Subject: Sack stackers for our depots

We buy by public tender for the region's farm supply and building material depots. Our people still stack sacks by hand, and too many go home with bad backs. We want a hand-guided, air-powered balancing arm that stands on the floor, grips a sack and bears its weight while one worker steers it to the pallet. We expect to order about 200 a year.

The sacks are woven, stand upright and weigh 25 to 100 kg. They are up to 500 mm wide and 1,000 mm tall, and 100 to 350 mm thick. The arm must take 100 kg from the floor and set it on a stack 1.3 m high, anywhere from 1.8 to 2.8 m from its foot and all the way round. Our sheds have 4 m of clear height. They are unheated, and full of fertiliser and cement dust. Count on 300 sacks a day, 250 days a year, for ten years. The arm may weigh 350 kg at most.

Each place has eight M20 anchors on a 420 mm circle, and compressed air at 6 to 8 bar through a DN 7.2 coupling. There is no electricity.

The grip must hold twice the sack's weight. No sack may fall if the air fails or a hose bursts, and none may be let go while it hangs. If a sack tears away, the arm may not spring up by more than 100 mm. Hands must be kept from moving parts as ISO 13857 asks.

Price weighs heavily, so think of a plain machine in the lower middle of the market. Wear parts should be on the shelf at any bearing or pneumatics dealer.

We expect a general machinery maker, with machining, presses, sheet and tube work, welding and painting, and with suppliers for castings, forgings, mouldings, extrusions, gears, heat treatment and plating.

The designer's answer:

## What 100 kg at arm's length asks

The clamp will weigh about 55 kg, so 155 kg hangs at the tip. At 3.5 m that is 155 × 9.81 × 3.5 = 5.3 kN·m. The arm's own weight brings the tilt to about 6.6 kN·m. Each anchor then pulls up to 4 × 6.6 / (8 × 0.42) = 7.9 kN. The other hard cases are a frame folded back past the column, a stalled lift, and a sack that tears away.

## Covering a ring under a 4 m roof

| Choice | Taken | Alternative | Why it loses |
|---|---|---|---|
| Reach | Swing arm, folding frame, lifting boom | Jib with a trolley and an upright cylinder | A stack of 1.3 m, a 1 m sack and 0.83 m from sack to hook leave 0.87 m: too little for a 1.3 m stroke |
| Tilt | Spindle and two rollers on the column | Ø70 spindle alone | 6.6 kN·m gives 196 MPa before the notch at its shoulder, reversed at each half turn |
| Lift | 125 mm bore | 100 mm bore | At the top, 4.7 kN × 0.39 m = 1.8 kN·m, where 2.7 is needed |
| Lost sack | Oil brake in the rod | Plain air cylinder | The trapped air throws the clamp up, by an estimated 0.85 m |
| Grip | Tongs | Suction | Woven cloth leaks, so the cups would drop the sack when the air fails |

The arm is 1,000 mm long, the boom pin stands 600 mm beyond the fold axis, and the boom is 1,900 mm: 3.5 m with the boom level. At its lowest, 36° down, 3.1 m remain. The frame folds 165° each way, which brings the hook in to 1.55 m.

The boom pin is 2,340 mm over the floor. From 36° down to 33° up, the hook travels from 1,180 to 3,330 mm.

## Holding the tilt and the lift

| Axis | Asked | Given |
|---|---|---|
| Swing, endless | 6.6 kN·m with the arm straight | Rollers 0.37 m under the hub's bearings: 18 kN, or about 13 kN on each at 45°; up to 16 kN on one with the frame folded 45° |
| Swing, folded back | About 2.8 kN·m, without the rollers | Spindle: 83 MPa, an estimated 195 in its corner |
| Fold | 4.3 kN·m over about 0.17 m between the bearings' pressure centres: 25 kN | 30208 bearings, static rating about 68 kN |
| Lift, level | 3.13 kN·m | 7.33 kN × 0.514 m = 3.77 at 6 bar |
| Lift, top | 2.67 kN·m | 7.33 kN × 0.39 m = 2.86 at 6 bar |
| Hook | 1.5 kN | Bought hook for 800 kg |
| Jaws | 1.96 kN pinch for 100 kg, twice over, at an assumed friction of 0.5 | 1.7 to 2.0 kN at 6 bar, 2.3 to 2.6 at 8 |

The column is a 215.9 × 7.9 mm tube with a section modulus of 260 cm³, so the tilt gives 25 MPa. Its thick neck is hardened where the rollers run. The rollers' pins are eccentric, so both can be set to touch.

The fold frame has two chords and a tie, with the lift cylinder's rear pin in line with the low chord. The boom is 50.8 × 63.5 × 4.8 mm. At the rod lug, 155 kg on a lever of 0.61 m gives 0.93 kN·m, or about 58 MPa.

The clamp hangs from two crossed pins, so gravity keeps it plumb without a parallel linkage.

## Gripping sacks from 100 to 350 mm

An 80 mm cylinder pulls a crosshead up. Four links draw the jaws' crossed levers with it, and the toothed strips close from 401 to 154 mm. Three rows of holes let the strips stand 40 or 80 mm closer, down to 74 mm, for thin sacks. Two guides keep side force off the piston rod.

## Pieces and how they are made

At 200 a year, dies and patterns don't pay. Everything is cut from stock, bent, turned and welded in jigs, and seats are finished after welding.

| Pieces | Material | Process | What it asks of the shape |
|---|---|---|---|
| Base plate | S235 | Plasma, drilled | Rim chamfered past the cut's stray |
| Column | S235 | Sawn pipe | Square ends |
| Column neck | C45 | Turned, track hardened and ground | Track well clear of both welds |
| Beam, brace, chords, tie, post, boom | S355 | Sawn, some mitred or coped | 4 mm vent where a tube is welded shut |
| Hub, fold sleeve | S355 | Turned; seats ground in the welded arm | Both seats reached from the ends |
| Yoke, cheeks, lugs, levers | S355 | Laser; holes finished in line | Flat outlines |
| Clamp frame, jaws | S355 | Laser and bend | Inside radii of 7 and 5 mm |
| Guards | S235, 1.5 mm | Laser and bend | Flanges to screw on |
| Spindle, fold shaft, hook shank | 42CrMo4 | Turned and ground | Run-outs behind threads |
| Hinge pins | C45, zinc plated | Turned, hardened, ground | Head and circlip groove |
| Swivel head, manifold | Aluminium 6061 | Turned; drilled | Straight bores |

Bearings, seals, rollers, hook, valves and fittings are bought. So are both cylinders, but the lift cylinder is built to order because of its oil brake.

## Air through turning joints

Air passes a venting shut-off valve and a filter-regulator, then rises inside the column and the spindle. A swivel with two O-rings lets the arm turn without end. At the fold, a rotary elbow turns with its hose, so the 12 mm tube isn't twisted. The supply runs on along the boom to the clamp, and a second hose brings the lift's air back.

Both levers are spring-centred. A regulator keeps the lift to 6.5 bar. A check valve in the lift valve's supply port, a hose-burst valve at the lift cylinder and a check valve in the grip cylinder's own port hold the air. An interlock blocks "open" while the lift line is over 2.4 bar.

## Assembly and service

1. Weld, finish the seats and paint. Anchor the column, bolt on the spindle and connect the hose inside.
2. Lower the arm over the spindle, set its bearings with one locknut, and turn the roller pins until both rollers touch.
3. Slide the fold frame over its sleeve. Push the spacer up and the shaft down; one castle nut sets both bearings.
4. Pin on the boom and the cylinder, then hang the clamp, built on the bench.
5. Run the other hoses, test for leaks and proof-load.

Both main joints have grease nipples. Without air, a button on the lift cylinder lowers the load, and another on the jaws' check valve frees the grip once the clamp's stop valve is shut.

## Check against the brief

The changes asked for below are not in the model yet. All of them hold up its release; only the question about spares doesn't.

| Target | Verdict |
|---|---|
| 100 kg at every height | Met by calculation at 6.5 bar: 2.94 kN·m at the top against 2.67, with 5% lost in the seals. A supply of 6 bar gives only 2.72, so the booster asked for below must feed the lift too; to be tested at that supply |
| 1.8 to 2.8 m, all round | Met: 1.55 m at the inside, 3.1 m at the lowest boom |
| From the floor to a 1.3 m stack | Met by the hook: the lips go down to 0.09 m, and a 1 m sack's foot rises to 1.5 m. Missed for the worker: the levers are then 1.3 + 1.0 + 0.17 = 2.47 m up, out of reach. They and the handle must hang lower, beside the sack |
| 4 m clear height | Met: the hose loop tops out near 3.5 m |
| Sack sizes | Met at 350 mm, with 401 between the strips. Not shown at 100: pressed in by a third, as the drawn sack is, it comes to 67 mm, but the strips stop at 74. Thin sacks need deeper strips |
| 350 kg | Met: about 300 kg |
| 750,000 grips | Met by calculation for the jaw shafts, to be tested; the welds of base, arm, frame and boom must still be worked out. With the thickest sacks at 8 bar, jaw shafts of 35 mm would take about 135 MPa at their welds, where fatigue class 80 bears 80 × (2 / 0.75)^⅓ = 111. So they are 40 mm thick, and take 135 × (35 / 40)³ = 90; the crossing levers clear them by 1.8 mm with the jaws fully open, but bolt play lets each bearing unit shift 1.5 mm, so a jig must set the units |
| Twice the sack's weight | Missed at 6 bar for the heaviest: sacks over 75 kg need 8 bar. An air-driven booster after the filter-regulator must hold that at any supply; it costs air and money, and needs a venting valve behind it, as it lets no air back to the shut-off valve. The friction must be measured on dusty sacks |
| No fall without air or with a burst hose | To be tested |
| No release while hanging | Missed for 25 kg in the boom's lowest 12°, where the line stays under 2.4 bar, and for any sack once a burst hose empties that line. With the stop valve shut, the emergency button also frees a hanging sack. The interlock must sense the hook's load instead, and block the emergency button too while a sack hangs |
| Spring-up under 100 mm | Missed. 50 to 100 kg: estimated 55 mm, then a creep of about 0.07 m/s until the lever vents the lift, past 100 mm after 0.045 / 0.07 = 0.6 s; to be tested. 25 kg, which doesn't trip the brake: 150 to 400 mm. The brake must lock until the lever vents the lift, and trip at a lower speed, which its maker has to work out; the lift must be throttled to stay below that |
| ISO 13857 | Met at the cheeks: Ø40 holes, 120 mm from the tongs. Missed underneath, where the jaws need the opening, and at the fold and the lift cylinder, which have no guards. The jaws need a two-hand control, and the other two guards that leave them free to move |
| Anchors, air coupling, no electricity | Met: eight Ø22 holes on 420 mm, a DN 7.2 plug, air valves only. Do the depots' anchors bear 7.9 kN each? |
| Dust, unheated sheds | Seals, paint and zinc; to be tested in fertiliser. Frost: not shown, as damp air can freeze in the valves. We need the supply's dew point, to settle whether a dryer must be added |
| Wear parts from stock | Missed for the lift cylinder, and for the grip strips and hinge pins, which we make ourselves. Will the depots take these spares from our stock? |
| Price | Not costed; to be worked out at 200 a year before release |

The made-to-order cylinder is the main trade: it costs the depots a stock spare, and keeps the clamp from flying at the worker when a heavy sack tears away.

design.py (build123d, millimetres) builds the pieces and their assembly, and ends with product, the parts list, where each made piece names the folder of its shop programs. Its other words: bodies: what moves as one, the first standing still; joins: how the copies of a body hold; joints: a tree, each at 0 in the pose drawn; stops: copies that meet at the end of a range; loops: pins that close a linkage; cables: drawn only; order: each copy with the way it comes from, and how far; show: about six seconds of the product at work; stands: false if it is held, hung or bolted down; mounted: what a wall, door or bench holds; carries: the load of its use; yearly: how many are made in a year; spec: the ratings, loads, sizes and flows of such a product; turn: leaves its place by turning; drives: what moves each axis; tools: tool points with their payload. Part 1 of 5:

FILE: design.py
"""Pneumatic balancing arm that stacks sacks of up to 100 kg on pallets.

A swing arm turns on the column, a frame folds on the arm's end, and an air cylinder lifts the boom in
that frame. The clamp hangs from a hook at the boom's tip; a second cylinder shuts its jaws like tongs.
"""

from math import acos, asin, atan2, cos, degrees, hypot, radians, sin, sqrt, tan

from build123d import *


# ---------------------------------------------------------------- pose and skeleton
SWING, FOLD, LIFT, TURN = -45, -105, -13.5, 2  # degrees: arm, frame on the arm, boom over level, clamp
ARM = 1000  # column's axis to fold axis
REACH, PIN_Z = 600, 2340  # boom pin: from the fold axis, over the floor
BOOM = 1900  # boom pin to hook
LUG_X, LUG_DROP = 1290, 70  # rod pin: along the boom, under its middle
HOOK_DROP = 54  # hook pin under the boom's middle
HINGE_DROP = 745  # jaw shafts under the hook pin
PAYLOAD = 100  # kg

# ---------------------------------------------------------------- stock and fits
SHEET, PLATE_5, PLATE_6, PLATE_8, PLATE_10, PLATE_16, PLATE_19 = 3.42, 4.76, 6.35, 7.94, 9.53, 15.88, 19.05
WALL, HEAVY_WALL = 4.76, 6.35  # hollow sections
CORNER = 1.5  # their outer corner radius, in walls
VENT = 4  # hole in each tube that is welded shut
EDGE_BREAK, FITTING_HOLE = 0.3, 25  # on the sheets that a hand meets and the tumbler can't take, but for holes under this size
PIN_PLAY = 0.05  # off each hinge pin
SHAFT_PLAY = 0.02  # off each seat that slides into its bearing: g6
PRESS = 0.03  # off the hole of each pressed pin
SEAT_FIT = 0.02  # off each housing that a cup is pressed into: N6
SHOULDER_R = 1.2  # in the corner behind a cone, just inside the cone's own radius
SHIM = 1  # rings to DIN 988 under the pins' heads in welded forks, picked to fill what the welding leaves
BUSH_FIT = 0.04  # on each bush, as it is sold, over its H7 bore
METRIC = {4: (0.7, 3.3, 4.5), 5: (0.8, 4.2, 5.5), 6: (1, 5, 6.6), 8: (1.25, 6.8, 9), 10: (1.5, 8.5, 11), 12: (1.75, 10.2, 13.5)}  # pitch, tap drill, clearance hole
PIPE = {"G1/8": (9.73, 0.907, 6), "G1/4": (13.16, 1.337, 7), "G3/8": (16.66, 1.337, 8), "G1/2": (20.96, 1.814, 9)}  # ISO 228: diameter, pitch, stud length
PORT_DRILL, PORT_DEPTH, PORT_DRILLED = 15.5, 11, 15  # G3/8 ports in made pieces
CIRCLIP = {10: (1, 9.6, 1.1, 3.3), 15: (1, 14.3, 1.1, 3.6), 16: (1, 15.2, 1.1, 3.7), 25: (1.2, 23.9, 1.3, 4.4), 30: (1.5, 28.6, 1.6, 5)}  # DIN 471: thickness, groove, its width, lug
BUSH = {20: (26, 20, 32, 3), 25: (32, 25, 39, 3.5), 30: (38, 30, 46, 4)}  # ISO 2795: outside, length, flange, its thickness
CASTLE = {16: (24, 13, 19, 22, 4), 30: (46, 24, 33, 42, 6)}  # DIN 935: flats, height to the slots and in all, crown, cross pin
HOSE, SMALL_HOSE, PILOT_HOSE = 12, 8, 6

# ---------------------------------------------------------------- column
BASE_D, BASE_HOLE, BASE_TURN = 480, 100, 11
BASE_CHAMFER, ANCHOR_CHAMFER = 1.5, 0.5  # on the rim, wider than the plasma cut strays, and on the holes
ANCHORS, ANCHOR_PCD, ANCHOR_HOLE = 8, 420, 22  # for the site's M20 floor anchors
GUSSETS, GUSSET_W, GUSSET_H, GUSSET_TOE, GUSSET_SNIPE = 4, 105, 280, 8, 12
COLUMN_D, COLUMN_WALL, COLUMN_TOP = 215.9, 7.938, 1900
FLANGE_D, FLANGE_T, FLANGE_SPIGOT, FLANGE_SPIGOT_H, FLANGE_BORE = 245, 22, 185.9, 34, 50
NECK_Z, NECK_BORE, NECK_SPIGOT, NECK_SPIGOT_H = 1540, 182.6, 199.4, 10  # the column's thick top, which the rollers run on
NECK_ROOT, NECK_ROOT_GAP = 201.5, 6  # the floor of the butt weld's groove: a lip that stands on the column's end, and melts in the root run
NECK_BEVEL = (COLUMN_D - NECK_ROOT) / 2  # at 45 degrees
NECK_L, NECK_SEAT, NECK_SEAT_L = COLUMN_TOP - FLANGE_T - NECK_Z, FLANGE_SPIGOT + 0.1, FLANGE_SPIGOT_H + 2
COLUMN_L = NECK_Z - PLATE_19
HAND_HOLE, HAND_HOLE_Z, COVER_T, COVER_H, COVER_ANGLE, COVER_SCREWS = 100, 1760, 1.9, 150, 66, 128  # behind, to the hose's end
AIR_Z, AIR_OUT, SHELF_W, AIR_NECK = 1250, 185, 80, 42  # filter-regulator behind the column
GLAND_Z, GLAND_ANGLE, GLAND_D, GLAND_DRILL = 1400, 106, 20, 18.5  # M20 x 1.5 gland

# ---------------------------------------------------------------- swing joint
SWING_BEARING = dict(bore=70, od=110, t=25, b=25, cup=19, roller=9.3, n=26, race=16.17, lean=14.68, apex=-161.1, s=178.7)  # 32014
FOOT_D, FOOT_T, FOOT_PCD, FOOT_SCREWS, FOOT_CBORE_D, FOOT_CBORE_H = 138, 36, 114, 8, 20, 13  # M12
SEAL_LAND, SEAL_LAND_H, SHOULDER_D, SHOULDER_H, SWING_SEAL_W = 90, 17, 78, 2, 12
SPINDLE_Z, SPINDLE_L, SPINDLE_PITCH = COLUMN_TOP - FOOT_T, 168, 2
SPINDLE_SEAT = FOOT_T + SEAL_LAND_H + SHOULDER_H
RELIEF_W, RELIEF_DEPTH = 4, 1.5  # thread run-outs
KEYWAY_W, KEYWAY_FLOOR, KEYWAY_L = 9.525, 31.3, 15  # for the tab washer MB14
AIR_WAY, AIR_BORE, AIR_BORE_L, AIR_DRILL, AIR_DRILLED = 11, 20, 34, 19.5, 36
HUB_D, HUB_Z, HUB_L, HUB_WAIST, HUB_TOP_SEAT = 139.7, COLUMN_TOP + 2, 142, 101.6, 52
HUB_LOW_SEAT = SPINDLE_Z + SPINDLE_SEAT + SWING_BEARING["t"] - HUB_Z
HUB_TOP = HUB_Z + HUB_L
SPINDLE_D, SPINDLE_THREAD, HUB_BORE = SWING_BEARING["bore"] - SHAFT_PLAY, SWING_BEARING["bore"] - PIN_PLAY, SWING_BEARING["od"] - SEAT_FIT  # as in a wheel's hub, both cones slide on
NUT_SEAT = HUB_TOP - HUB_TOP_SEAT + SWING_BEARING["t"] - SPINDLE_Z  # the upper cone's back, on the spindle
SPINDLE_RELIEF = NUT_SEAT - 1  # where the thread's run-out ends
CAP_T, CAP_SPIGOT, CAP_PCD, CAP_SCREWS, CAP_TAP, CAP_DRILLED = 6, 4, 125, 4, 12, 16
NIPPLE_Z, NIPPLE_DRILL = 65, 7  # M8 x 1 grease nipples
SWIVEL_D, SWIVEL_H, SWIVEL_PCD, SWIVEL_NOSE, SWIVEL_PLAY, SWIVEL_WAY = 56, 24, 43, 46, 0.2, 9
ORING_BORE, ORING_CORD, ORING_GROOVE, ORING_Z = 15, 3, 4, (-39, -29)

# ---------------------------------------------------------------- swing arm
BEAM_W, BEAM_H, BEAM_TOP, BEAM_FROM, BEAM_TO = 76.2, 114.3, 2040, 60, 963
BEAM_Z, BEAM_UNDER = BEAM_TOP - BEAM_H / 2, BEAM_TOP - BEAM_H
TUBE = 50.8  # brace, chords and stubs, square
DROP_X, YOKE_TOP = 152, 1585
DROP_L = BEAM_UNDER - YOKE_TOP
BRACE_ANGLE, KNEE_X = 24, 795
BRACE_L = (KNEE_X - DROP_X - TUBE / 2) / cos(radians(BRACE_ANGLE))
STUB_Z, STUB_L = BEAM_UNDER - TUBE / 2, 160
ROLLER_D, ROLLER_W, ROLLER_BORE, ROLLER_ANGLE = 62, 25, 25, 45  # track roller NUTR 2562
ROLLER_R = (COLUMN_D + ROLLER_D) / 2
ROLLER_X, ROLLER_Y = ROLLER_R * cos(radians(ROLLER_ANGLE)), ROLLER_R * sin(radians(ROLLER_ANGLE))
ROLLER_COLLAR, ROLLER_COLLAR_H = 36, 3
ECCENTRIC, ROLLER_FOOT, ROLLER_FOOT_L, ROLLER_TAP, ROLLER_DRILLED = 1.5, 22, 15, 21, 25  # the pin's foot is off centre: turning it sets the roller on its track
ROLLER_PINS, ROLLER_PIN_HOLE, ROLLER_PIN_DEPTH = 14, 4, 5  # for a pin spanner
ROLLER_WASHER_T, ROLLER_BOLT_L = 6, 25
YOKE_HOLES = [(ROLLER_X + ECCENTRIC * sin(radians(ROLLER_ANGLE)), s * (ROLLER_Y - ECCENTRIC * cos(radians(ROLLER_ANGLE)))) for s in (-1, 1)]
YOKE_THROAT, YOKE_EAR, YOKE_NOSE, YOKE_NOSE_W = 114.5, 26, 190, 96
BUFFER_D, BUFFER_H, BUFFER_X, BUFFER_Z, BUFFER_STUD = 50, 50, 510, 1970, 95  # fold stops
SIDE_CLIP_X, TOP_CLIP_X, BEAM_HOSE_Z = 300, 600, 2018  # the top clip stands far back, to leave the hose an easy bow to the fold
CLIP_RISE, CLIP_LEG, CLIP_GRIP = 8.3, 13.5, 1.6  # P-clip: hose over the face, hose to screw, both legs
TAB_W, TAB_HOLE, TAB_RISE = 36, 20.5, 20

# ---------------------------------------------------------------- fold joint
FOLD_BEARING = dict(bore=40, od=80, t=19.75, b=18, cup=16, roller=9.4, n=17, race=13.86, lean=11.99, apex=-131.03, s=144.39)  # 30208
SLEEVE_D, SLEEVE_Z, SLEEVE_L, SLEEVE_SEAT, SLEEVE_WAIST = 101.6, 1868, 194, 30, 69.85
SLEEVE_TOP, SLEEVE_BORE = SLEEVE_Z + SLEEVE_L, FOLD_BEARING["od"] - SEAT_FIT
BLOCK, BLOCK_BORE, TOP_BLOCK_Z, TOP_BLOCK_H, LOW_BLOCK_Z, LOW_BLOCK_H = 63.5, 50, 2068, 105, 1776, 62
SHAFT_D, SHAFT_LAND, FOLD_SEAL_W = FOLD_BEARING["bore"] - SHAFT_PLAY, BLOCK_BORE - PIN_PLAY, 8  # the shaft slides through cones and blocks by hand
TOP_CONE_Z = SLEEVE_TOP - SLEEVE_SEAT + FOLD_BEARING["t"]
LOW_CONE_Z = SLEEVE_Z + SLEEVE_SEAT - FOLD_BEARING["t"]
SPACER_L, SPACER_FLANGE, SPACER_FLANGE_T = LOW_CONE_Z - LOW_BLOCK_Z, 60, 5
SHAFT_SEAT, SHAFT_RECESS = 72, 56
SHAFT_PINS, SHAFT_PIN_HOLE, SHAFT_PIN_DEPTH = 30, 6, 6  # for a pin spanner
SHAFT_UP, SHAFT_PLAIN = TOP_BLOCK_Z + SHAFT_SEAT + 5 - TOP_CONE_Z, TOP_CONE_Z - LOW_BLOCK_Z  # each way from its shoulder
SHAFT_THREAD, SHAFT_PITCH, SHAFT_THREAD_L, SHAFT_POINT, SHAFT_POINT_L = 30, 2, 46, 12, 22
SHAFT_GROOVE, SHAFT_GROOVE_W, SHAFT_SCREW_Z = 47, 9, 50  # the set screw's mark stays under the land; its height is in the top block
SHAFT_GROOVE_Z = TOP_BLOCK_Z + SHAFT_SCREW_Z - TOP_CONE_Z
FOLD_WASHER_T = 4
FOLD_NUT_Z = LOW_BLOCK_Z - SPACER_FLANGE_T - FOLD_WASHER_T
HOSE_BOSS, HOSE_BOSS_L, HOSE_BOSS_Z, HOSE_BOSS_PORT = 28.575, 74, 2090, 20  # on the top block's back, where the frame never meets the hose

# ---------------------------------------------------------------- boom frame
POST_X, POST_W, POST_TOP = 480, 63.5, 2375
POST_L = POST_TOP - LOW_BLOCK_Z
MID_Z, LOW_Z = 2100, 1807  # the chords' middles
CHORD_L = POST_X - TUBE / 2 - BLOCK / 2
TIE_ANGLE = 24
TIE_L = CHORD_L / cos(radians(TIE_ANGLE))
CAP_SET_IN = 3  # end caps lie back from a tube's faces, for the bead
CHEEK_FROM, CHEEK_H = 460, 70
REAR_X, REAR_BOSS_D, REAR_BOSS_L, REAR_STUB_L = 640, 57.15, 62.5, 118

# ---------------------------------------------------------------- boom
BOOM_W, BOOM_H, BOOM_FROM, BOOM_TO, BOSS_L = 50.8, 63.5, BLOCK / 2, 1920, 55
ROD_LUG_R, ROD_LUG_TOP = 32, 15  # the lug laps the boom's side to this far over its middle
ROD_SPACER_D, ROD_SPACER_L = 38.1, 6.7
EYE_R, EYE_BASE, EYE_GAP = 16, 40, 13
HOSE_SIDE = 14  # the two hoses on the boom's back, from its middle
SUPPLY_CLIPS, LIFT_CLIPS = (420, 1000, 1700), (700, 1080, 1400)
ROOT_TAB_X, TIP_TAB_X, SIDE_TAB_X = 80, 1895, 1835
PIN_HEAD, PIN_HEAD_H, PIN_FLOAT, PIN_END = 8, 4, 0.2, 3  # head over the pin's diameter, its height, end float, stock past the circlip

# ---------------------------------------------------------------- lift cylinder, ISO 15552, 125 x 600
LIFT_BORE, LIFT_STROKE, LIFT_ROD, LIFT_BARREL = 125, 600, 32, 131
LIFT_CAP, LIFT_CAP_L, LIFT_BODY, LIFT_SCREWS, LIFT_SPIGOT = 140, 52, 760, 110, 10
CLEVIS_FL, CLEVIS_GAP, CLEVIS_W, CLEVIS_PIN, CLEVIS_PLATE = 50, 70, 130, 25, 20  # mounting MP2
LIFT_OUT, LIFT_THREAD, LIFT_THREAD_L, LIFT_NUT = 65, 27, 54, 13.5
ROD_EYE_L, ROD_EYE_W, ROD_EYE_BALL, ROD_PIN, BOOM_PIN, HOOK_PIN = 110, 37, 50.8, 30, 30, 16  # ISO 8139
LIFT_SHUT = 1000  # pin to pin, drawn in
BRAKE_BORE, BRAKE_BORE_L, BRAKE_GLAND, BRAKE_GLAND_L = 24, 755, 26, 20  # the oil brake in its hollow rod
BRAKE_ROD, BRAKE_THREAD_L, BRAKE_PISTON_L, BRAKE_BOSS, BRAKE_BOSS_TOP = 8, 20, 30, 20, 30  # its own rod is screwed into a boss in the rear cap
BRAKE_TRIP, BRAKE_CREEP = 175, 20  # mm/s outward: at which its valve shuts, and what that still lets by

# ---------------------------------------------------------------- hook and swivel, from the hook pin
HOOK_WIRE, HOOK_NECK, HOOK_FORK, HOOK_GAP, HOOK_EAR = 12, -40, 26, 10, 11
SWAY_DROP, SWAY_PIN = 60, 10  # the pin in the hook's clevis lies across the hook pin: the clamp swings every way
HEAD_D, HEAD_TOP, HEAD_UNDER, HEAD_RECESS, CBORE_D, CBORE_H = 94, -90, -135, 3, 17.5, 11
HOOK_SHANK, HOOK_THREAD, HOOK_PITCH, HOOK_END, HOOK_WASHER_T = 20, 16, 1.5, -160, 3
THRUST_Z, THRUST_OD, THRUST_H, THRUST_SEAT = -125, 35, 10, 35.5  # thrust bearing 51104, which finds its own middle
THRUST_LAND, THRUST_LAND_L = HOOK_SHANK + 0.01, 3  # k6, for its shaft washer
HOOK_NUT_Z = THRUST_Z - THRUST_H - HOOK_WASHER_T
HEAD_BUSH_L = BUSH[HOOK_SHANK][1] - BUSH[HOOK_SHANK][3] + 1
COLLAR_D, COLLAR_H, COLLAR_Z = 30, 14, HEAD_TOP + BUSH[HOOK_SHANK][3] + 0.3
TONGUE_T, TONGUE_BEVEL = HOOK_GAP - 0.4, 5
TURN_STOP, STOP_ARM, STOP_ARM_L, STOP_ARM_TURN = 135, 10, 60, 60  # the clamp turns so far each way; the arm in the shank's collar, and its way from the boom's
STOP_PIN, STOP_PIN_L, STOP_R, STOP_BUFFER_D, STOP_BUFFER_H = 8, 40, 36, 20, 16
STOP_SPREAD = 180 - TURN_STOP - degrees(asin((STOP_BUFFER_D + STOP_ARM) / 2 / STOP_R))
HOUSING_D, HOUSING_WALL = 88.9, 3.175

# ---------------------------------------------------------------- clamp, from the jaw shafts
GRIP_BORE, GRIP_STROKE, GRIP_ROD, GRIP_D, GRIP_BODY, GRIP_COVER, GRIP_SCREWS, GRIP_TAP, GRIP_PILOT = 80, 175, 25, 89, 283, 38, 50, 22, 40
GRIP_OUT, GRIP_THREAD, GRIP_THREAD_L = 17, 20, 40
ROOF_TOP, ROOF_FRONT, ROOF_BACK, ROOF_W, ROOF_R, ROOF_T = 290, -235, 76, 236, 20, PLATE_5
HOUSING_L = HINGE_DROP + HEAD_UNDER + HEAD_RECESS - ROOF_TOP - GRIP_BODY
DECK_TOP, DECK_W, DECK_FRONT, DECK_BACK, DECK_T, BEND_R = 150, 366, -235, 190, PLATE_5, 7
CHEEK_UNDER, CHEEK_LOBE, CHEEK_KEEL = 10, 32, -56
BOX_W, BOX_FRONT, BOX_BACK = 225, -228, 78
BOX_H = ROOF_TOP - ROOF_T - DECK_TOP
HANDLE_D, HANDLE_WALL, HANDLE_W, HANDLE_R, HANDLE_H, CROSSBAR_COPE = 25.4, 1.6, 440, 100, 250, 6
HANDLE_Y, HANDLE_TOP, CROSSBAR_Z = DECK_FRONT - HANDLE_D / 2, ROOF_TOP - ROOF_T / 2, DECK_TOP - DECK_T / 2
CROSSBAR_L = HANDLE_W - HANDLE_D + 2 * CROSSBAR_COPE
HINGE_Y, SHAFT_BAR, SHAFT_MIDDLE, SHAFT_SHOULDER, JOURNAL = 120, 40, 130, 25, 20
UNIT_BOLTS, UNIT_TILT, UNIT_T, UNIT_H, UNIT_RING = 90, 60, 12, 33.3, 28.2  # flanged bearing unit UCFL204
SHAFT_HALF, JOURNAL_L = DECK_W / 2 - DECK_T - UNIT_H, 31
JAW_W, JAW_TOP_W, JAW_OUT, JAW_KNEE, JAW_H, JAW_LIP, JAW_T, JAW_R = 580, 415, 95, 115, 228, 76, SHEET, 5
JAW_SLOPE, JAW_SHOULDER = 55, 113  # the sloping face: from level, and its length
JAW_HOLE, JAW_PITCH, JAW_ROWS, JAW_COLUMNS, JAW_SHOULDER_ROW = 62, 105, (67, 169), 5, 57
RIB_HUB, RIB_NECK, RIB_KNEE, RIB_TOE, RIB_SNIPE, WELD_PLAY = 30, 70, 50, 16, 6, 0.3  # two ribs run from the shaft down to the lip, deepest under the jaw's top edge
STRIP_L, STRIP_T, STRIP_FROM, STRIP_TO, STRIP_TEETH, STRIP_BITE, STRIP_SCREWS, STRIP_PITCH = 520, 2.66, 12, 112, 13, 12, 4, 160
STRIP_ROWS, STRIP_NOTCH = (24, 44, 64), (14, 16)  # holes in the lip: the strips stand 40 or 80 closer for thin sacks; a notch for each rib
STRIP_ROW = STRIP_ROWS[0]

# The jaws work like tongs: each has two levers that cross to the other side, and four links hang these from the crosshead
LEVER_IN, LEVER_UP, LEVER_END, LEVER_HUB = 260, 130, 17, 30
LINK_L, LINK_W, LINK_PIN, LINK_PLAY = 170, 32, 15, 0.5
LINK_BUSH, LINK_BUSH_L = 17, 8  # ISO 3547
CROSS_D, CROSS_H, CROSS_HALF, CROSS_HOLE = 41.275, 26, 18, 20.5
LINKS_X = (CROSS_HALF + 2 * LINK_PLAY + 1.5 * PLATE_8, CROSS_HALF + LINK_PLAY + PLATE_8 / 2)  # the middle planes, of the near and the far jaw
LEVERS_X = (LINKS_X[0] + PLATE_8 + LINK_PLAY, LINKS_X[1] - PLATE_8 - LINK_PLAY)
GUIDE_ROLLER_D, GUIDE_ROLLER_W, GUIDE_SPACER_D, GUIDE_SPACER_L = 32, 9, 19, 12  # ball bearing 6002
GUIDE_ROLLER_X = LINKS_X[0] + PLATE_8 / 2 + LINK_PLAY + GUIDE_SPACER_L
GUIDE_X, GUIDE_W, GUIDE_SLOT, GUIDE_FOOT, GUIDE_LEAD = 49.5, 76, GUIDE_ROLLER_D + 0.3, 62, 3
LINK_SPAN = LEVER_IN - HINGE_Y
CROSS_Z = LEVER_UP + sqrt(LINK_L**2 - LINK_SPAN**2)
CROSS_TOP = ROOF_TOP - GRIP_OUT - CROSS_H / 2  # with the rod drawn in
GRIP_LEFT = CROSS_TOP - CROSS_Z  # stroke still to go, on the sack

VALVE, VALVE_H, VALVE_X, VALVE_Y, VALVE_PORTS, VALVE_SCREWS, VALVE_PORT_HOLE = 68, 40, 72, -192, 34, 58, 22
VALVE_THROW, LEVER_AIM = 30, 30  # each way, and how far the levers point forward at rest, clear of the front guard
LIFT_LIMIT, INTERLOCK_BAR, HOLD_BAR = 6.5, 2.4, 1.5  # bar: the most that the lift gets; over which the jaws can't open; from which they hold by themselves
REGULATOR_Y, REGULATOR_PORTS, REGULATOR_SCREWS, REGULATOR_SCREW_Y, REGULATOR_PORT_HOLE = -210, 24, 46, 14, 20
PILOT_W, PILOT_H, PILOT_PITCH, PILOT_SCREWS, PILOT_TAP = 26, 28, 24, 48, 9  # air-piloted valves, screwed on the deck from below
PILOT_VALVES = {  # each one's place, and its ports from front to back
    "selector": ((146, -165), {"pilot": "G1/8", "lever": "G1/4", "out": "G1/4", "hold": "G1/4"}),
    "grip": ((146, -44), {"out": "G1/4", "supply": "G1/4", "pilot": "G1/8"}),
    "interlock": ((-146, -150), {"in": "G1/8", "out": "G1/8", "sense": "G1/4"}),
}
MANIFOLD_L, MANIFOLD_T, MANIFOLD_H, MANIFOLD_Z, MANIFOLD_SCREWS, MANIFOLD_SCREW_Z = 200, 28.575, 31.75, 234, 160, 258
MANIFOLD_Y, MANIFOLD_WAY_Z, MANIFOLD_WAY = BOX_FRONT + SHEET, 12, 11
MANIFOLD_IN, MANIFOLD_OUTS = 25, (-44, 44, 70)  # to regulator, jaw valve and grip valve
SMALL_PORT_DRILL, SMALL_PORT_DEPTH, SMALL_PORT_DRILLED = 11.8, 10.5, 14  # G1/4
GROMMET_HOLE, GROMMETS_XY = 20, ((-92, -88), (-92, -116))  # for the hoses to the jaws' check valve

# Three thin sheets shut the tongs off from hands and hoses
THIN, THIN_R = 1.52, 2  # their thickness, and the inside radius of their bends
PARTITION_FOOT, PARTITION_SLOPE, PARTITION_L = -161, 50, 175  # in the box, between valves and links
NOSE_W, NOSE_Y, WING_Y, TAB_Y = 71, -187.2, -155.8, -130  # the front guard's middle line: round the far levers, behind the valves, along the cheeks
GUARD_FOOT, GUARD_TOP, GUARD_CUT = 14, DECK_TOP - DECK_T - BEND_R, (142, 64)  # its floor, 25 over the open jaws; its top; its corners, cut away for the bearing units
SILL_W, SILL_Y = 62, -139  # the floor of its nose
HOOD_FROM, HOOD_KNEE, HOOD_SLOPE, HOOD_STEP, HOOD_LIP = 52, 78.5, 58, 170, 156  # the rear guard, along y: on the roof, its slope, where it widens, its floor's edge
HOOD_FOOT = HOOD_KNEE + (ROOF_TOP - DECK_TOP) / tan(radians(HOOD_SLOPE))
CHEEK_SCREWS, ROOF_SCREWS, DECK_SCREWS = ((-142, 82), (-142, 120)), ((-80, 64), (80, 64)), ((-145, 180), (145, 180))  # M5

WINDOW_R = 15  # windows keep the clamp light, each as middle, width and height
TONGS_WINDOWS = (((0, -77), 74, 162), ((0, 55), 2 * (GUIDE_X + PLATE_5), 216), ((0, 0), 140, 38))  # for levers, links, guides and crosshead
CHEEK_WINDOW, ROOF_WINDOW = ((-196, 76), 48, 100), ((0, -187), 214, 70)  # in front of the guards
BOX_WINDOW_RIM, BOX_WINDOW_R = 15, 10  # hoses and a hand reach the valves' fittings through the box's sides and the roof
CHEEK_HOLE, CHEEK_PITCH, CHEEK_HOLES_Z = 40, 48, 72  # ISO 13857 allows round holes of this size 120 from the tongs
SACK_W, SACK_T, SACK_TOP, SACK_H, SACK_EARS = 510, 310, -88, 1000, 740

UP = (Align.CENTER, Align.CENTER, Align.MIN)
DOWN = (Align.CENTER, Align.CENTER, Align.MAX)


# ================================================================ features that recur
def polar(r, angle):
    return r * cos(radians(angle)), r * sin(radians(angle))


def rims(body, d, z=None):
    """The round edges of that diameter about the z axis, at one height or at all."""
    edges = body.edges().filter_by(GeomType.CIRCLE).filter_by(lambda e: abs(2 * e.radius - d) < 0.01 and hypot(e.arc_center.X, e.arc_center.Y) < 0.01)
    return edges if z is None else edges.filter_by(lambda e: abs(e.arc_center.Z - z) < 0.01)


def drilled(d, depth):
    """A blind hole down from each current location, with the drill's point."""
    with BuildPart(mode=Mode.PRIVATE) as tool:
        Cylinder(d / 2, depth, align=DOWN)
        with Locations((0, 0, -depth)):
            Cone(0, d / 2, d / 2 / tan(radians(59)), align=DOWN)
    add(tool.part, mode=Mode.SUBTRACT)


def tapped(d, depth, drill, drill_depth):
    Cylinder(d / 2, depth, align=DOWN, mode=Mode.SUBTRACT)
    drilled(drill, drill_depth)


def cross_pin_drop(d):
    """From a castle nut's seat to its cross pin."""
    return (CASTLE[d][1] + CASTLE[d][2]) / 2


def hollow_section(w, h, wall, x=0):
    with BuildSketch(Plane.YZ.offset(x)) as section:
        RectangleRounded(w, h, CORNER * wall)
        RectangleRounded(w - 2 * wall, h - 2 * wall, (CORNER - 1) * wall, mode=Mode.SUBTRACT)
    return section.sketch


def mitre(x, angle, keep):
    """A saw cut through the axis at x, whose top leans forward by the angle."""
    split(bisect_by=Plane((x, 0, 0), z_dir=(cos(radians(angle)), 0, -sin(radians(angle)))), keep=keep)


def vent(x, height):
    """The vent in a tube's underside."""
    with Locations((x, 0, -height / 2)):
        Cylinder(VENT / 2, 3 * HEAVY_WALL, mode=Mode.SUBTRACT)


def two_circles(r1, r2, at):
    """The outline round a circle at the origin and one at the given point."""
    way, lean = degrees(atan2(at[1], at[0])), degrees(acos((r1 - r2) / hypot(*at)))
    with BuildSketch() as outline:
        with BuildLine():
            a, b = (Vector(polar(r1, way + s * lean)) for s in (1, -1))
            c, d = (Vector(at) + Vector(polar(r2, way + s * lean)) for s in (-1, 1))
            ThreePointArc(a, polar(-r1, way), b)
            Line(b, c)
            ThreePointArc(c, Vector(at) + Vector(polar(r2, way)), d)
            Line(d, a)
        make_face()
    return outline.sketch


def bent_strip(*corners):
    """The section of a guard: thin sheet along the middle line through these corners."""
    with BuildSketch() as section:
        for side in (Side.LEFT, Side.RIGHT):
            with BuildLine():
                FilletPolyline(*corners, radius=THIN_R + THIN / 2)
                offset(amount=THIN / 2, side=side)
            make_face()
    return section.sketch


def break_edges(sheet, thickness):
    """Breaks a sheet's outline and windows on both sides. The blank is brushed before it is bent or welded."""
    normals = {}
    for face in sheet.faces():
        for edge in face.edges():
            normals.setdefault(edge, []).append(face.normal_at(edge @ 0.5))
    square = [edge for edge, sides in normals.items() if abs(sides[0].dot(sides[-1])) < 0.5 and abs(edge.length - thickness) > 0.01]
    chamfer([edge for edge in square if not edge.is_closed or 2 * edge.radius > FITTING_HOLE], EDGE_BREAK)


def hexagon(flats, z=0):
    with BuildSketch(Plane.XY.offset(z)) as section:
        RegularPolygon(flats / 2, 6, major_radius=False)
    return section.sketch


# ================================================================ column
def make_base_plate():
    with BuildPart() as plate:
        with BuildSketch():
            Circle(BASE_D / 2)
            Circle(BASE_HOLE / 2, mode=Mode.SUBTRACT)  # drain
            with PolarLocations(ANCHOR_PCD / 2, ANCHORS, 180 / ANCHORS):
                Circle(ANCHOR_HOLE / 2, mode=Mode.SUBTRACT)
        extrude(amount=PLATE_19)
        chamfer(plate.edges().filter_by(GeomType.CIRCLE).filter_by(lambda e: abs(2 * e.radius - ANCHOR_HOLE) < 0.01).group_by(Axis.Z)[-1], ANCHOR_CHAMFER)
        chamfer(rims(plate, BASE_D, PLATE_19), BASE_CHAMFER)
    return plate.part


def make_gusset():
    with BuildPart() as gusset:
        with BuildSketch():
            Polygon((GUSSET_SNIPE, 0), (GUSSET_W, 0), (GUSSET_W, GUSSET_TOE), (GUSSET_TOE, GUSSET_H), (0, GUSSET_H), (0, GUSSET_SNIPE), align=None)
        extrude(amount=PLATE_10)
    return gusset.part


def make_column():
    with BuildPart() as column:
        Cylinder(COLUMN_D / 2, COLUMN_L, align=UP)
        Hole(COLUMN_D / 2 - COLUMN_WALL)
        with Locations(Plane((0, 0, GLAND_Z - PLATE_19), z_dir=polar(1, GLAND_ANGLE))):
            Cylinder(GLAND_D / 2, COLUMN_D, align=UP, mode=Mode.SUBTRACT)
    return column.part


def make_column_neck():
    """The rollers press on it with up to 13 kN each: its wall is thick, and their track is hardened and ground.

    Its single-bevel butt weld goes through the column's whole wall, with the spigot as backing, and is dressed flush. At rated load and
    reach it takes 25 MPa, and a half turn reverses that: 51 MPa, where its fatigue class 71 bears 52 without end.
    """
    with BuildPart() as neck:
        with Locations((0, 0, NECK_ROOT_GAP + NECK_BEVEL)):
            Cylinder(COLUMN_D / 2, NECK_L - NECK_ROOT_GAP - NECK_BEVEL, align=UP)
            Cone(NECK_ROOT / 2, COLUMN_D / 2, NECK_BEVEL, align=DOWN)
        Cylinder(NECK_ROOT / 2, NECK_ROOT_GAP, align=UP)
        Cylinder(NECK_SPIGOT / 2, NECK_SPIGOT_H, align=DOWN)
        with Locations((0, 0, NECK_L)):
            CounterBoreHole(NECK_BORE / 2, NECK_SEAT / 2, NECK_SEAT_L)
        chamfer(rims(neck, NECK_SPIGOT, -NECK_SPIGOT_H) + rims(neck, NECK_SEAT, NECK_L), 1)
        with Locations(Plane((0, 0, HAND_HOLE_Z - NECK_Z), x_dir=(0, 0, 1), z_dir=(0, 1, 0))):
            Cylinder(HAND_HOLE / 2, COLUMN_D, align=UP, mode=Mode.SUBTRACT)
            with GridLocations(COVER_SCREWS, 0, 2, 1):
                Cylinder(6 / 2, COLUMN_D, align=UP, mode=Mode.SUBTRACT)  # M6
    return neck.part


def make_hand_hole_cover():
    with BuildPart() as cover:
        with BuildSketch(Plane.XZ):
            with Locations((COLUMN_D / 2, 0)):
                Rectangle(COVER_T, COVER_H, align=(Align.MIN, Align.CENTER))
        revolve(axis=Axis.Z, revolution_arc=COVER_ANGLE)
        with Locations(Plane((0, 0, 0), x_dir=(0, 0, 1), z_dir=polar(1, COVER_ANGLE / 2))), GridLocations(COVER_SCREWS, 0, 2, 1):
            Cylinder(METRIC[6][2] / 2, COLUMN_D, align=UP, mode=Mode.SUBTRACT)
    return cover.part


def make_head_flange():
    with BuildPart() as flange:
        Cylinder(FLANGE_D / 2, FLANGE_T, align=UP)
        Cylinder(FLANGE_SPIGOT / 2, FLANGE_SPIGOT_H, align=DOWN)
        with Locations((0, 0, FLANGE_T)):
            CounterBoreHole(FLANGE_BORE / 2, FOOT_D / 2, FOOT_T)
        chamfer(rims(flange, FLANGE_D) + rims(flange, FOOT_D, FLANGE_T) + rims(flange, FLANGE_SPIGOT, -FLANGE_SPIGOT_H), 1)
        with PolarLocations(FOOT_PCD / 2, FOOT_SCREWS):
            Hole(12 / 2)  # M12
    return flange.part


def make_air_shelf():
    with BuildPart() as shelf:
        with BuildSketch() as flat:
            Rectangle(SHELF_W, AIR_OUT + SHELF_W / 2, align=(Align.CENTER, Align.MIN))
            fillet(flat.vertices().group_by(Axis.Y)[-1], SHELF_W / 4)
            Circle(COLUMN_D / 2, mode=Mode.SUBTRACT)
            with Locations((0, AIR_OUT)):
                Circle((AIR_NECK + 0.5) / 2, mode=Mode.SUBTRACT)
        extrude(amount=PLATE_5)
    return shelf.part


def make_spindle():
    """With the frame folded it takes up to 2.8 kN m that the rollers don't: 83 MPa behind the lower cone, and 195 in the corner there."""
    seat = SWING_BEARING["bore"]
    with BuildPart() as spindle:
        Cylinder((FOOT_D - PIN_PLAY) / 2, FOOT_T, align=UP)
        Cylinder(SEAL_LAND / 2, FOOT_T + SEAL_LAND_H, align=UP)
        Cylinder(SHOULDER_D / 2, SPINDLE_SEAT, align=UP)
        Cylinder(SPINDLE_D / 2, SPINDLE_RELIEF, align=UP)  # for both cones
        Cylinder(SPINDLE_THREAD / 2, SPINDLE_L, align=UP)  # M70 x 2
        fillet(rims(spindle, SPINDLE_D, SPINDLE_SEAT) + rims(spindle, SEAL_LAND, FOOT_T), SHOULDER_R)
        chamfer(rims(spindle, SEAL_LAND, FOOT_T + SEAL_LAND_H) + rims(spindle, SPINDLE_THREAD, SPINDLE_L), 1.5)
        chamfer(rims(spindle, FOOT_D - PIN_PLAY), 1)
        with BuildSketch(Plane.XY.offset(SPINDLE_RELIEF)):
            Circle(seat)
            Circle(seat / 2 - RELIEF_DEPTH, mode=Mode.SUBTRACT)
        extrude(amount=-RELIEF_W, mode=Mode.SUBTRACT)
        Hole(AIR_WAY / 2)
        with Locations((0, 0, SPINDLE_L)):
            Cylinder(AIR_BORE / 2, AIR_BORE_L, align=DOWN, mode=Mode.SUBTRACT)  # reamed, for the O-rings
            drilled(AIR_DRILL, AIR_DRILLED)
        chamfer(rims(spindle, AIR_BORE, SPINDLE_L), 1.5)
        with Locations(Rot(180, 0, 0)):
            tapped(PIPE["G3/8"][0], PORT_DEPTH, PORT_DRILL, PORT_DRILLED)
        with Locations((0, 0, FOOT_T)), PolarLocations(FOOT_PCD / 2, FOOT_SCREWS):
            CounterBoreHole(METRIC[12][2] / 2, FOOT_CBORE_D / 2, FOOT_CBORE_H)
        with BuildSketch(Plane.YZ.offset(KEYWAY_FLOOR)):
            with Locations((0, SPINDLE_L)):
                SlotCenterToCenter(2 * KEYWAY_L, KEYWAY_W, 90)
        extrude(amount=seat, mode=Mode.SUBTRACT)
    return spindle.part


# ================================================================ swing arm
def bearing_housing(outside, length, seat, waist, low_seat, top_seat):
    """A tube with a bearing seat in each end and a grease nipple's hole between them."""
    with BuildPart() as housing:
        Cylinder(outside / 2, length, align=UP)
        Hole(waist / 2)
        Cylinder(seat / 2, low_seat, align=UP, mode=Mode.SUBTRACT)
        with Locations((0, 0, length)):
            Cylinder(seat / 2, top_seat, align=DOWN, mode=Mode.SUBTRACT)
        chamfer(rims(housing, outside) + rims(housing, seat, 0) + rims(housing, seat, length), 1)
        with Locations(Plane((0, 0, NIPPLE_Z), z_dir=(0, 1, 0))):
            Cylinder(8 / 2, outside, align=UP, mode=Mode.SUBTRACT)
    return housing.part


def make_hub():
    with BuildPart() as hub:
        add(bearing_housing(HUB_D, HUB_L, HUB_BORE, HUB_WAIST, HUB_LOW_SEAT, HUB_TOP_SEAT))
        with Locations((0, 0, HUB_L)), PolarLocations(CAP_PCD / 2, CAP_SCREWS, 180 / CAP_SCREWS):
            tapped(6, CAP_TAP, METRIC[6][1], CAP_DRILLED)
    return hub.part


def make_fold_sleeve():
    return bearing_housing(SLEEVE_D, SLEEVE_L, SLEEVE_BORE, SLEEVE_WAIST, SLEEVE_SEAT, SLEEVE_SEAT)


def make_hub_cap():
    spigot = SWING_BEARING["od"] - 0.1
    with BuildPart() as cap:
        Cylinder(HUB_D / 2, CAP_T, align=UP)
        Cylinder(spigot / 2, CAP_SPIGOT, align=DOWN)
        Hole(AIR_BORE / 2)
        chamfer(rims(cap, HUB_D, CAP_T) + rims(cap, spigot, -CAP_SPIGOT) + rims(cap, AIR_BORE, CAP_T), 1)
        with PolarLocations(CAP_PCD / 2, CAP_SCREWS, 180 / CAP_SCREWS):
            Hole(METRIC[6][2] / 2)
        with PolarLocations(SWIVEL_PCD / 2, 2):
            Hole(5 / 2)  # M5
    return cap.part


def make_air_swivel():
    """Takes the air from the standing spindle to the turning arm: its nose turns in the spindle on two O-rings."""
    nose = AIR_BORE - SWIVEL_PLAY
    with BuildPart() as swivel:
        Cylinder(SWIVEL_D / 2, SWIVEL_H, align=UP)
        Cylinder(nose / 2, SWIVEL_NOSE, align=DOWN)
        chamfer(rims(swivel, SWIVEL_D, SWIVEL_H) + rims(swivel, nose, -SWIVEL_NOSE), 1)
        for z in ORING_Z:
            with BuildSketch(Plane.XY.offset(z)):
                Circle(nose)
                Circle(ORING_BORE / 2, mode=Mode.SUBTRACT)
            extrude(amount=ORING_GROOVE / 2, both=True, mode=Mode.SUBTRACT)
        Hole(SWIVEL_WAY / 2)
        with Locations((0, 0, SWIVEL_H)):
            tapped(PIPE["G3/8"][0], PORT_DEPTH, PORT_DRILL, PORT_DRILLED)
        with PolarLocations(SWIVEL_PCD / 2, 2):
            Hole(METRIC[5][2] / 2)
    return swivel.part


def make_beam():
    with BuildPart() as beam:
        extrude(hollow_section(BEAM_W, BEAM_H, HEAVY_WALL, BEAM_FROM), BEAM_TO - BEAM_FROM)
        Hole(HUB_D / 2)
        with Locations((ARM, 0, 0)):
            Hole(SLEEVE_D / 2)
        with Locations(Pos(BUFFER_X, 0, BUFFER_Z - BEAM_Z) * Rot(90, 0, 0)):
            Hole(METRIC[10][2] / 2)  # one stud holds a buffer on each side
        with Locations(Pos(SIDE_CLIP_X, 0, BEAM_HOSE_Z - CLIP_LEG - BEAM_Z) * Rot(-90, 0, 0), Pos(TOP_CLIP_X, -CLIP_LEG, 0)):
            Cylinder(4 / 2, BEAM_H, align=UP, mode=Mode.SUBTRACT)  # M4
        vent(ARM / 2, BEAM_H)
    return beam.part


def make_drop_tube():
    with BuildPart() as tube:
        extrude(hollow_section(BEAM_W, TUBE, HEAVY_WALL), DROP_L)
        vent(DROP_L / 2, TUBE)
    return tube.part


def make_brace():
    with BuildPart() as brace:
        extrude(hollow_section(TUBE, TUBE, WALL, -TUBE), BRACE_L + 2 * TUBE)
        mitre(0, BRACE_ANGLE, Keep.TOP)
        mitre(BRACE_L, BRACE_ANGLE / 2, Keep.BOTTOM)
        vent(BRACE_L / 2, TUBE)
    return brace.part


def make_knee_stub():
    with BuildPart() as stub:
        extrude(hollow_section(TUBE, TUBE, WALL, -TUBE), STUB_L + TUBE)
        mitre(0, -BRACE_ANGLE / 2, Keep.TOP)
        with Locations((ARM - KNEE_X, 0, 0)):
            Hole(SLEEVE_D / 2)
    return stub.part


def make_roller_yoke():
    ear = ROLLER_X - YOKE_EAR, ROLLER_Y + YOKE_EAR
    with BuildPart() as yoke:
        with BuildSketch() as flat:
            Polygon((ear[0], -ear[1]), (ROLLER_X + YOKE_EAR, -ear[1]), (YOKE_NOSE, -YOKE_NOSE_W / 2), (YOKE_NOSE, YOKE_NOSE_W / 2), (ROLLER_X + YOKE_EAR, ear[1]), ear, align=None)
            fillet(flat.vertices(), YOKE_EAR - 6)
            Circle(YOKE_THROAT, mode=Mode.SUBTRACT)
            with Locations(*YOKE_HOLES):
                Circle(ROLLER_FOOT / 2, mode=Mode.SUBTRACT)
        extrude(amount=PLATE_16)
    return yoke.part


def circlip_end(pin, d, shank, grip):
    """The groove for a DIN 471 circlip behind a grip, and the lead-in past it."""
    _, floor, width, _ = CIRCLIP[d]
    chamfer(rims(pin, shank, grip + PIN_FLOAT + width + PIN_END), 1)
    with BuildSketch(Plane.XY.offset(grip + PIN_FLOAT)) as groove:
        Circle(d)
        Circle(floor / 2, mode=Mode.SUBTRACT)
    extrude(groove.sketch, width, mode=Mode.SUBTRACT)


def pin_length(d, grip):
    return grip + PIN_FLOAT + CIRCLIP[d][2] + PIN_END


def make_roller_pin():
    grip, foot, shank = ROLLER_COLLAR_H + ROLLER_W, ROLLER_FOOT - PIN_PLAY, ROLLER_BORE - SHAFT_PLAY
    with BuildPart() as pin:
        with Locations((ECCENTRIC, 0, 0)):
            Cylinder(foot / 2, ROLLER_FOOT_L, align=DOWN)
        chamfer(pin.edges().sort_by(Axis.Z)[0], 1)
        Cylinder(ROLLER_COLLAR / 2, ROLLER_COLLAR_H, align=UP)
        Cylinder(shank / 2, pin_length(ROLLER_BORE, grip), align=UP)
        circlip_end(pin, ROLLER_BORE, shank, grip)
        with Locations(Pos(ECCENTRIC, 0, -ROLLER_FOOT_L) * Rot(180, 0, 0)):
            tapped(12, ROLLER_TAP, METRIC[12][1], ROLLER_DRILLED)
        with Locations((0, 0, pin_length(ROLLER_BORE, grip))), PolarLocations(ROLLER_PINS / 2, 2, 90):
            drilled(ROLLER_PIN_HOLE, ROLLER_PIN_DEPTH)
    return pin.part


def make_hose_tab():
    with BuildPart() as tab:
        with BuildSketch():
            Rectangle(TAB_W, TAB_RISE, align=(Align.CENTER, Align.MAX))
            Circle(TAB_W / 2)
            Circle(TAB_HOLE / 2, mode=Mode.SUBTRACT)
        extrude(amount=SHEET)
    return tab.part


# ================================================================ boom frame
def make_fold_shaft():
    """Its shoulder, on z = 0, stands on the upper cone; its point finds the way through the bores.

    It is of tempered bar that yields at 650 MPa, and takes 215 at rated load and 300 when the lift stalls.
    """
    end = -SHAFT_PLAIN - SHAFT_THREAD_L
    with BuildPart() as shaft:
        Cylinder(SHAFT_LAND / 2, SHAFT_UP, align=UP)
        Cylinder(SHAFT_D / 2, SHAFT_PLAIN, align=DOWN)
        Cylinder(SHAFT_THREAD / 2, -end, align=DOWN)  # M30 x 2
        with Locations((0, 0, end)):
            Cone(SHAFT_POINT / 2, SHAFT_THREAD / 2, SHAFT_POINT_L, align=DOWN)
        fillet(rims(shaft, SHAFT_D, 0), SHOULDER_R)
        chamfer(rims(shaft, SHAFT_LAND), 1)
        chamfer(rims(shaft, SHAFT_D, -SHAFT_PLAIN), 3)
        with BuildSketch(Plane.XY.offset(-SHAFT_PLAIN)):
            Circle(SHAFT_THREAD)
            Circle(SHAFT_THREAD / 2 - RELIEF_DEPTH, mode=Mode.SUBTRACT)
        extrude(amount=-RELIEF_W, mode=Mode.SUBTRACT)
        with BuildSketch(Plane.XY.offset(SHAFT_GROOVE_Z)):
            Circle(SHAFT_LAND)
            Circle(SHAFT_GROOVE / 2, mode=Mode.SUBTRACT)
        extrude(amount=SHAFT_GROOVE_W / 2, both=True, mode=Mode.SUBTRACT)
        with Locations((0, 0, SHAFT_UP)), PolarLocations(SHAFT_PINS / 2, 2):
            drilled(SHAFT_PIN_HOLE, SHAFT_PIN_DEPTH)
        with Locations(Pos(0, 0, FOLD_NUT_Z - cross_pin_drop(SHAFT_THREAD) - TOP_CONE_Z) * Rot(0, 90, 0)):
            Hole(CASTLE[SHAFT_THREAD][4] / 2)
    return shaft.part


def make_low_spacer():
    """Slides up through the low block and the seal to the lower cone. The frame stands on its flange, and the nut under that sets the bearings."""
    with BuildPart() as spacer:
        Cylinder(SHAFT_LAND / 2, SPACER_L, align=UP)
        Cylinder(SPACER_FLANGE / 2, SPACER_FLANGE_T, align=DOWN)
        Hole(FOLD_BEARING["bore"] / 2)
        chamfer(rims(spacer, SHAFT_LAND, SPACER_L) + rims(spacer, FOLD_BEARING["bore"]) + rims(spacer, SPACER_FLANGE, -SPACER_FLANGE_T), 1)
    return spacer.part


def make_top_block():
    with BuildPart() as block:
        Box(BLOCK, BLOCK, 2 * TOP_BLOCK_H, align=UP)
        split(bisect_by=Plane((0, 0, TOP_BLOCK_H), z_dir=(-sin(radians(TIE_ANGLE)), 0, cos(radians(TIE_ANGLE)))), keep=Keep.BOTTOM)
        Hole(BLOCK_BORE / 2)
        with Locations((0, 0, SHAFT_SEAT)):
            Cylinder(SHAFT_RECESS / 2, TOP_BLOCK_H, align=UP, mode=Mode.SUBTRACT)
        chamfer(rims(block, BLOCK_BORE, SHAFT_SEAT), 1)
        with Locations(Pos(0, 0, SHAFT_SCREW_Z) * Rot(90, 0, 0)):
            Cylinder(8 / 2, BLOCK, align=UP, mode=Mode.SUBTRACT)  # M8, for the screw that keeps the shaft from turning
    return block.part


def make_low_block():
    with BuildPart() as block:
        Box(BLOCK, BLOCK, LOW_BLOCK_H, align=UP)
        Hole(BLOCK_BORE / 2)
        chamfer(rims(block, BLOCK_BORE), 1)
    return block.part


HOSE_BOSS_PORTS = [Plane((HOSE_BOSS_L - HOSE_BOSS_PORT, 0, -HOSE_BOSS / 2), x_dir=(0, 1, 0), z_dir=(0, 0, -1)).location, Plane.YZ.offset(HOSE_BOSS_L).location]


def make_hose_boss():
    """The air comes in from below, through an elbow that turns, and leaves at the end."""
    with BuildPart() as boss:
        Box(HOSE_BOSS_L, HOSE_BOSS, HOSE_BOSS, align=(Align.MIN, Align.CENTER, Align.CENTER))
        with Locations(*HOSE_BOSS_PORTS):
            tapped(PIPE["G3/8"][0], PORT_DEPTH, PORT_DRILL, PORT_DRILLED)
    return boss.part


def make_chord():
    with BuildPart() as chord:
        extrude(hollow_section(TUBE, TUBE, WALL), CHORD_L)
        vent(CHORD_L / 2, TUBE)
    return chord.part

def make_tie():
    with BuildPart() as tie:
        extrude(hollow_section(TUBE, TUBE, WALL, -TUBE), TIE_L + 2 * TUBE)
        mitre(0, TIE_ANGLE, Keep.TOP)
        mitre(TIE_L, TIE_ANGLE, Keep.BOTTOM)
        vent(TIE_L / 2, TUBE)
    return tie.part


def make_post():
    with BuildPart() as post:
        extrude(hollow_section(POST_W, TUBE, WALL), POST_L)
        vent(POST_L / 4, TUBE)
    return post.part


def make_end_cap():
    """Closes both ends of the post and the boom's tip."""
    with BuildPart() as cap:
        with BuildSketch():
            RectangleRounded(BOOM_W - 2 * CAP_SET_IN, BOOM_H - 2 * CAP_SET_IN, CORNER * WALL - CAP_SET_IN)
        extrude(amount=SHEET)
    return cap.part


def make_head_cheek():
    with BuildPart() as cheek:
        with BuildSketch():
            Rectangle(REACH - CHEEK_FROM, CHEEK_H, align=(Align.MAX, Align.CENTER))
            Circle(CHEEK_H / 2)
            Circle(BOOM_PIN / 2, mode=Mode.SUBTRACT)
        extrude(amount=PLATE_10)
    return cheek.part


def make_rear_stub():
    with BuildPart() as stub:
        extrude(hollow_section(TUBE, TUBE, WALL), REAR_STUB_L)
        with Locations(Pos(REAR_X - POST_X - TUBE / 2, 0, 0) * Rot(90, 0, 0)):
            Hole(REAR_BOSS_D / 2)
        vent(REAR_STUB_L / 2, TUBE)
    return stub.part


def make_rear_boss():
    with BuildPart() as boss:
        Cylinder(REAR_BOSS_D / 2, REAR_BOSS_L, align=UP)
        Hole(BUSH[CLEVIS_PIN][0] / 2)  # H7, for two flanged bushes
        chamfer(boss.edges().filter_by(GeomType.CIRCLE), 1)
    return boss.part


# ================================================================ boom
def make_boom_boss():
    with BuildPart() as boss:
        Box(BLOCK, BLOCK, BOSS_L, align=UP)
        Hole(BUSH[BOOM_PIN][0] / 2)  # H7, for two flanged bushes
        chamfer(boss.edges().filter_by(GeomType.CIRCLE), 1)
    return boss.part


BOOM_CLIPS = [(x, HOSE_SIDE - CLIP_LEG) for x in SUPPLY_CLIPS] + [(x, CLIP_LEG - HOSE_SIDE) for x in LIFT_CLIPS]


def make_boom():
    with BuildPart() as boom:
        extrude(hollow_section(BOOM_W, BOOM_H, WALL, BOOM_FROM), BOOM_TO - BOOM_FROM)
        with Locations(*BOOM_CLIPS):
            Cylinder(4 / 2, BOOM_H, align=UP, mode=Mode.SUBTRACT)  # M4; they vent the tube too
    return boom.part


def make_rod_lug():
    with BuildPart() as lug:
        with BuildSketch():
            Rectangle(2 * ROD_LUG_R, LUG_DROP + ROD_LUG_TOP, align=(Align.CENTER, Align.MIN))
            Circle(ROD_LUG_R)
            Circle(ROD_PIN / 2, mode=Mode.SUBTRACT)
        extrude(amount=PLATE_8)
    return lug.part


def make_rod_spacer():
    with BuildPart() as spacer:
        Cylinder(ROD_SPACER_D / 2, ROD_SPACER_L, align=UP)
        Hole((ROD_PIN + 0.3) / 2)
        chamfer(spacer.edges().filter_by(GeomType.CIRCLE).group_by(Axis.Z)[-1], 0.5)
    return spacer.part


def make_tip_eye():
    top = HOOK_DROP - BOOM_H / 2
    touch = polar(EYE_R, degrees(atan2(top, EYE_BASE / 2) - acos(EYE_R / hypot(top, EYE_BASE / 2))))
    with BuildPart() as eye:
        with BuildSketch():
            with BuildLine():
                Polyline(touch, (EYE_BASE / 2, top), (-EYE_BASE / 2, top), (-touch[0], touch[1]))
                ThreePointArc((-touch[0], touch[1]), (0, -EYE_R), touch)
            make_face()
            Circle(HOOK_PIN / 2, mode=Mode.SUBTRACT)
        extrude(amount=PLATE_6)
    return eye.part


FORKS = {"boom": POST_W + 2 * PLATE_10, "rod": BOOM_W + 2 * PLATE_8, "rear": CLEVIS_W, "hook": EYE_GAP + 2 * PLATE_6, "sway": HOOK_FORK,
         "lever": 2 * LEVERS_X[0] + PLATE_8, "link": 2 * (LINKS_X[1] + LINK_PLAY) + PLATE_8}
GRIPS = {  # each hinge pin: its diameter, and its length from the head to the circlip
    "boom": (BOOM_PIN, FORKS["boom"] + SHIM),
    "rod": (ROD_PIN, FORKS["rod"] + SHIM),
    "rear": (CLEVIS_PIN, FORKS["rear"]),
    "hook": (HOOK_PIN, FORKS["hook"] + SHIM),
    "sway": (SWAY_PIN, FORKS["sway"]),
    "lever": (LINK_PIN, FORKS["lever"]),  # the near jaw's levers lie outside their links,
    "link": (LINK_PIN, FORKS["link"]),  # the far jaw's between theirs
}


def hinge_pin(d, grip):
    with BuildPart() as pin:
        Cylinder((d + PIN_HEAD) / 2, PIN_HEAD_H, align=DOWN)
        Cylinder((d - PIN_PLAY) / 2, pin_length(d, grip), align=UP)
        chamfer(rims(pin, d + PIN_HEAD, -PIN_HEAD_H), 1)
        circlip_end(pin, d, d - PIN_PLAY, grip)
    return pin.part


def make_boom_pin():
    return hinge_pin(*GRIPS["boom"])


def make_rod_pin():
    return hinge_pin(*GRIPS["rod"])


def make_rear_pin():
    return hinge_pin(*GRIPS["rear"])


def make_hook_pin():
    return hinge_pin(*GRIPS["hook"])


def make_sway_pin():
    return hinge_pin(*GRIPS["sway"])


def make_lever_pin():
    return hinge_pin(*GRIPS["lever"])


def make_link_pin():
    return hinge_pin(*GRIPS["link"])


# ================================================================ clamp
STOP_PINS_XY = [polar(STOP_R, 90 + s * STOP_SPREAD) for s in (-1, 1)]
STOP_ARM_WAY = Plane((0, 0, COLLAR_Z + COLLAR_H / 2), z_dir=polar(1, STOP_ARM_TURN)).location
HOOK_NUT_PIN = Plane.YZ.shift_origin((0, 0, HOOK_NUT_Z - cross_pin_drop(HOOK_THREAD))).location


def make_hook_shank():
    """Its tongue hangs in the hook's clevis. The nut is tightened against its shoulder and pinned, and the swivel stays free."""
    top, shoulder, journal = HOOK_EAR - SWAY_DROP, THRUST_Z - THRUST_H, HOOK_SHANK - SHAFT_PLAY
    with BuildPart() as shank:
        with Locations((0, 0, COLLAR_Z)):
            Cylinder(HOOK_EAR, top - COLLAR_Z, align=UP)
            Cylinder(COLLAR_D / 2, COLLAR_H, align=UP)
            Cylinder(journal / 2, COLLAR_Z - shoulder, align=DOWN)
            Cylinder(HOOK_THREAD / 2, COLLAR_Z - HOOK_END, align=DOWN)  # M16 x 1.5
        with Locations((0, 0, shoulder)):
            Cylinder(THRUST_LAND / 2, THRUST_LAND_L, align=UP)
        chamfer(rims(shank, 2 * HOOK_EAR, top), TONGUE_BEVEL)
        chamfer(rims(shank, HOOK_THREAD, HOOK_END), 1)
        chamfer(rims(shank, THRUST_LAND, shoulder), 0.3)
        with BuildSketch(Plane.XY.offset(shoulder)):
            Circle(HOOK_THREAD)
            Circle(HOOK_THREAD / 2 - 1, mode=Mode.SUBTRACT)
        extrude(amount=-HOOK_WASHER_T, mode=Mode.SUBTRACT)  # the thread's run-out
        with Locations((0, 0, COLLAR_Z + COLLAR_H)), GridLocations(TONGUE_T + COLLAR_D, 0, 2, 1):
            Box(COLLAR_D, COLLAR_D, 3 * HOOK_EAR, align=UP, mode=Mode.SUBTRACT)
        with Locations(Plane.YZ.shift_origin((0, 0, -SWAY_DROP))):
            Hole(SWAY_PIN / 2)
        with Locations(STOP_ARM_WAY):
            Hole((STOP_ARM - PRESS) / 2)
        with Locations(HOOK_NUT_PIN):
            Hole(CASTLE[HOOK_THREAD][4] / 2)
    return shank.part


def make_swivel_head():
    """The hook's shank turns in it, and its thrust bearing carries the clamp."""
    with BuildPart() as head:
        with Locations((0, 0, HEAD_UNDER)):
            Cylinder(HEAD_D / 2, HEAD_TOP - HEAD_UNDER, align=UP)
            Cylinder((HOUSING_D + 0.2) / 2, HEAD_RECESS, align=UP, mode=Mode.SUBTRACT)
            Cylinder(THRUST_SEAT / 2, THRUST_Z - HEAD_UNDER, align=UP, mode=Mode.SUBTRACT)
        with Locations((0, 0, HEAD_TOP)):
            CounterBoreHole((HOOK_SHANK + 1) / 2, BUSH[HOOK_SHANK][0] / 2, HEAD_BUSH_L)
        chamfer(rims(head, HEAD_D, HEAD_TOP), 2)
        chamfer(rims(head, BUSH[HOOK_SHANK][0], HEAD_TOP) + rims(head, THRUST_SEAT, HEAD_UNDER + HEAD_RECESS) + rims(head, HOUSING_D + 0.2, HEAD_UNDER), 0.5)
        with Locations((0, 0, HEAD_TOP)), GridLocations(GRIP_SCREWS, GRIP_SCREWS, 2, 2):
            CounterBoreHole(METRIC[10][2] / 2, CBORE_D / 2, CBORE_H)
        with Locations(*STOP_PINS_XY):
            Hole((STOP_PIN - PRESS) / 2)
    return head.part


def make_swivel_housing():
    with BuildPart() as housing:
        Cylinder(HOUSING_D / 2, HOUSING_L, align=UP)
        Hole(HOUSING_D / 2 - HOUSING_WALL)
        chamfer(rims(housing, HOUSING_D), 0.5)
    return housing.part


def channel_section():
    """The clamp frame seen from the front: a deck and two cheeks of sheet."""
    with BuildSketch(Plane.XZ) as section:
        with Locations((0, CHEEK_KEEL)):
            Rectangle(DECK_W, DECK_TOP - CHEEK_KEEL, align=(Align.CENTER, Align.MIN))
            Rectangle(DECK_W - 2 * DECK_T, DECK_TOP - DECK_T - CHEEK_KEEL, align=(Align.CENTER, Align.MIN), mode=Mode.SUBTRACT)
        fillet(section.vertices().group_by(Axis.Y)[-2], BEND_R)
        fillet(section.vertices().group_by(Axis.Y)[-1], BEND_R + DECK_T)
    return section.sketch
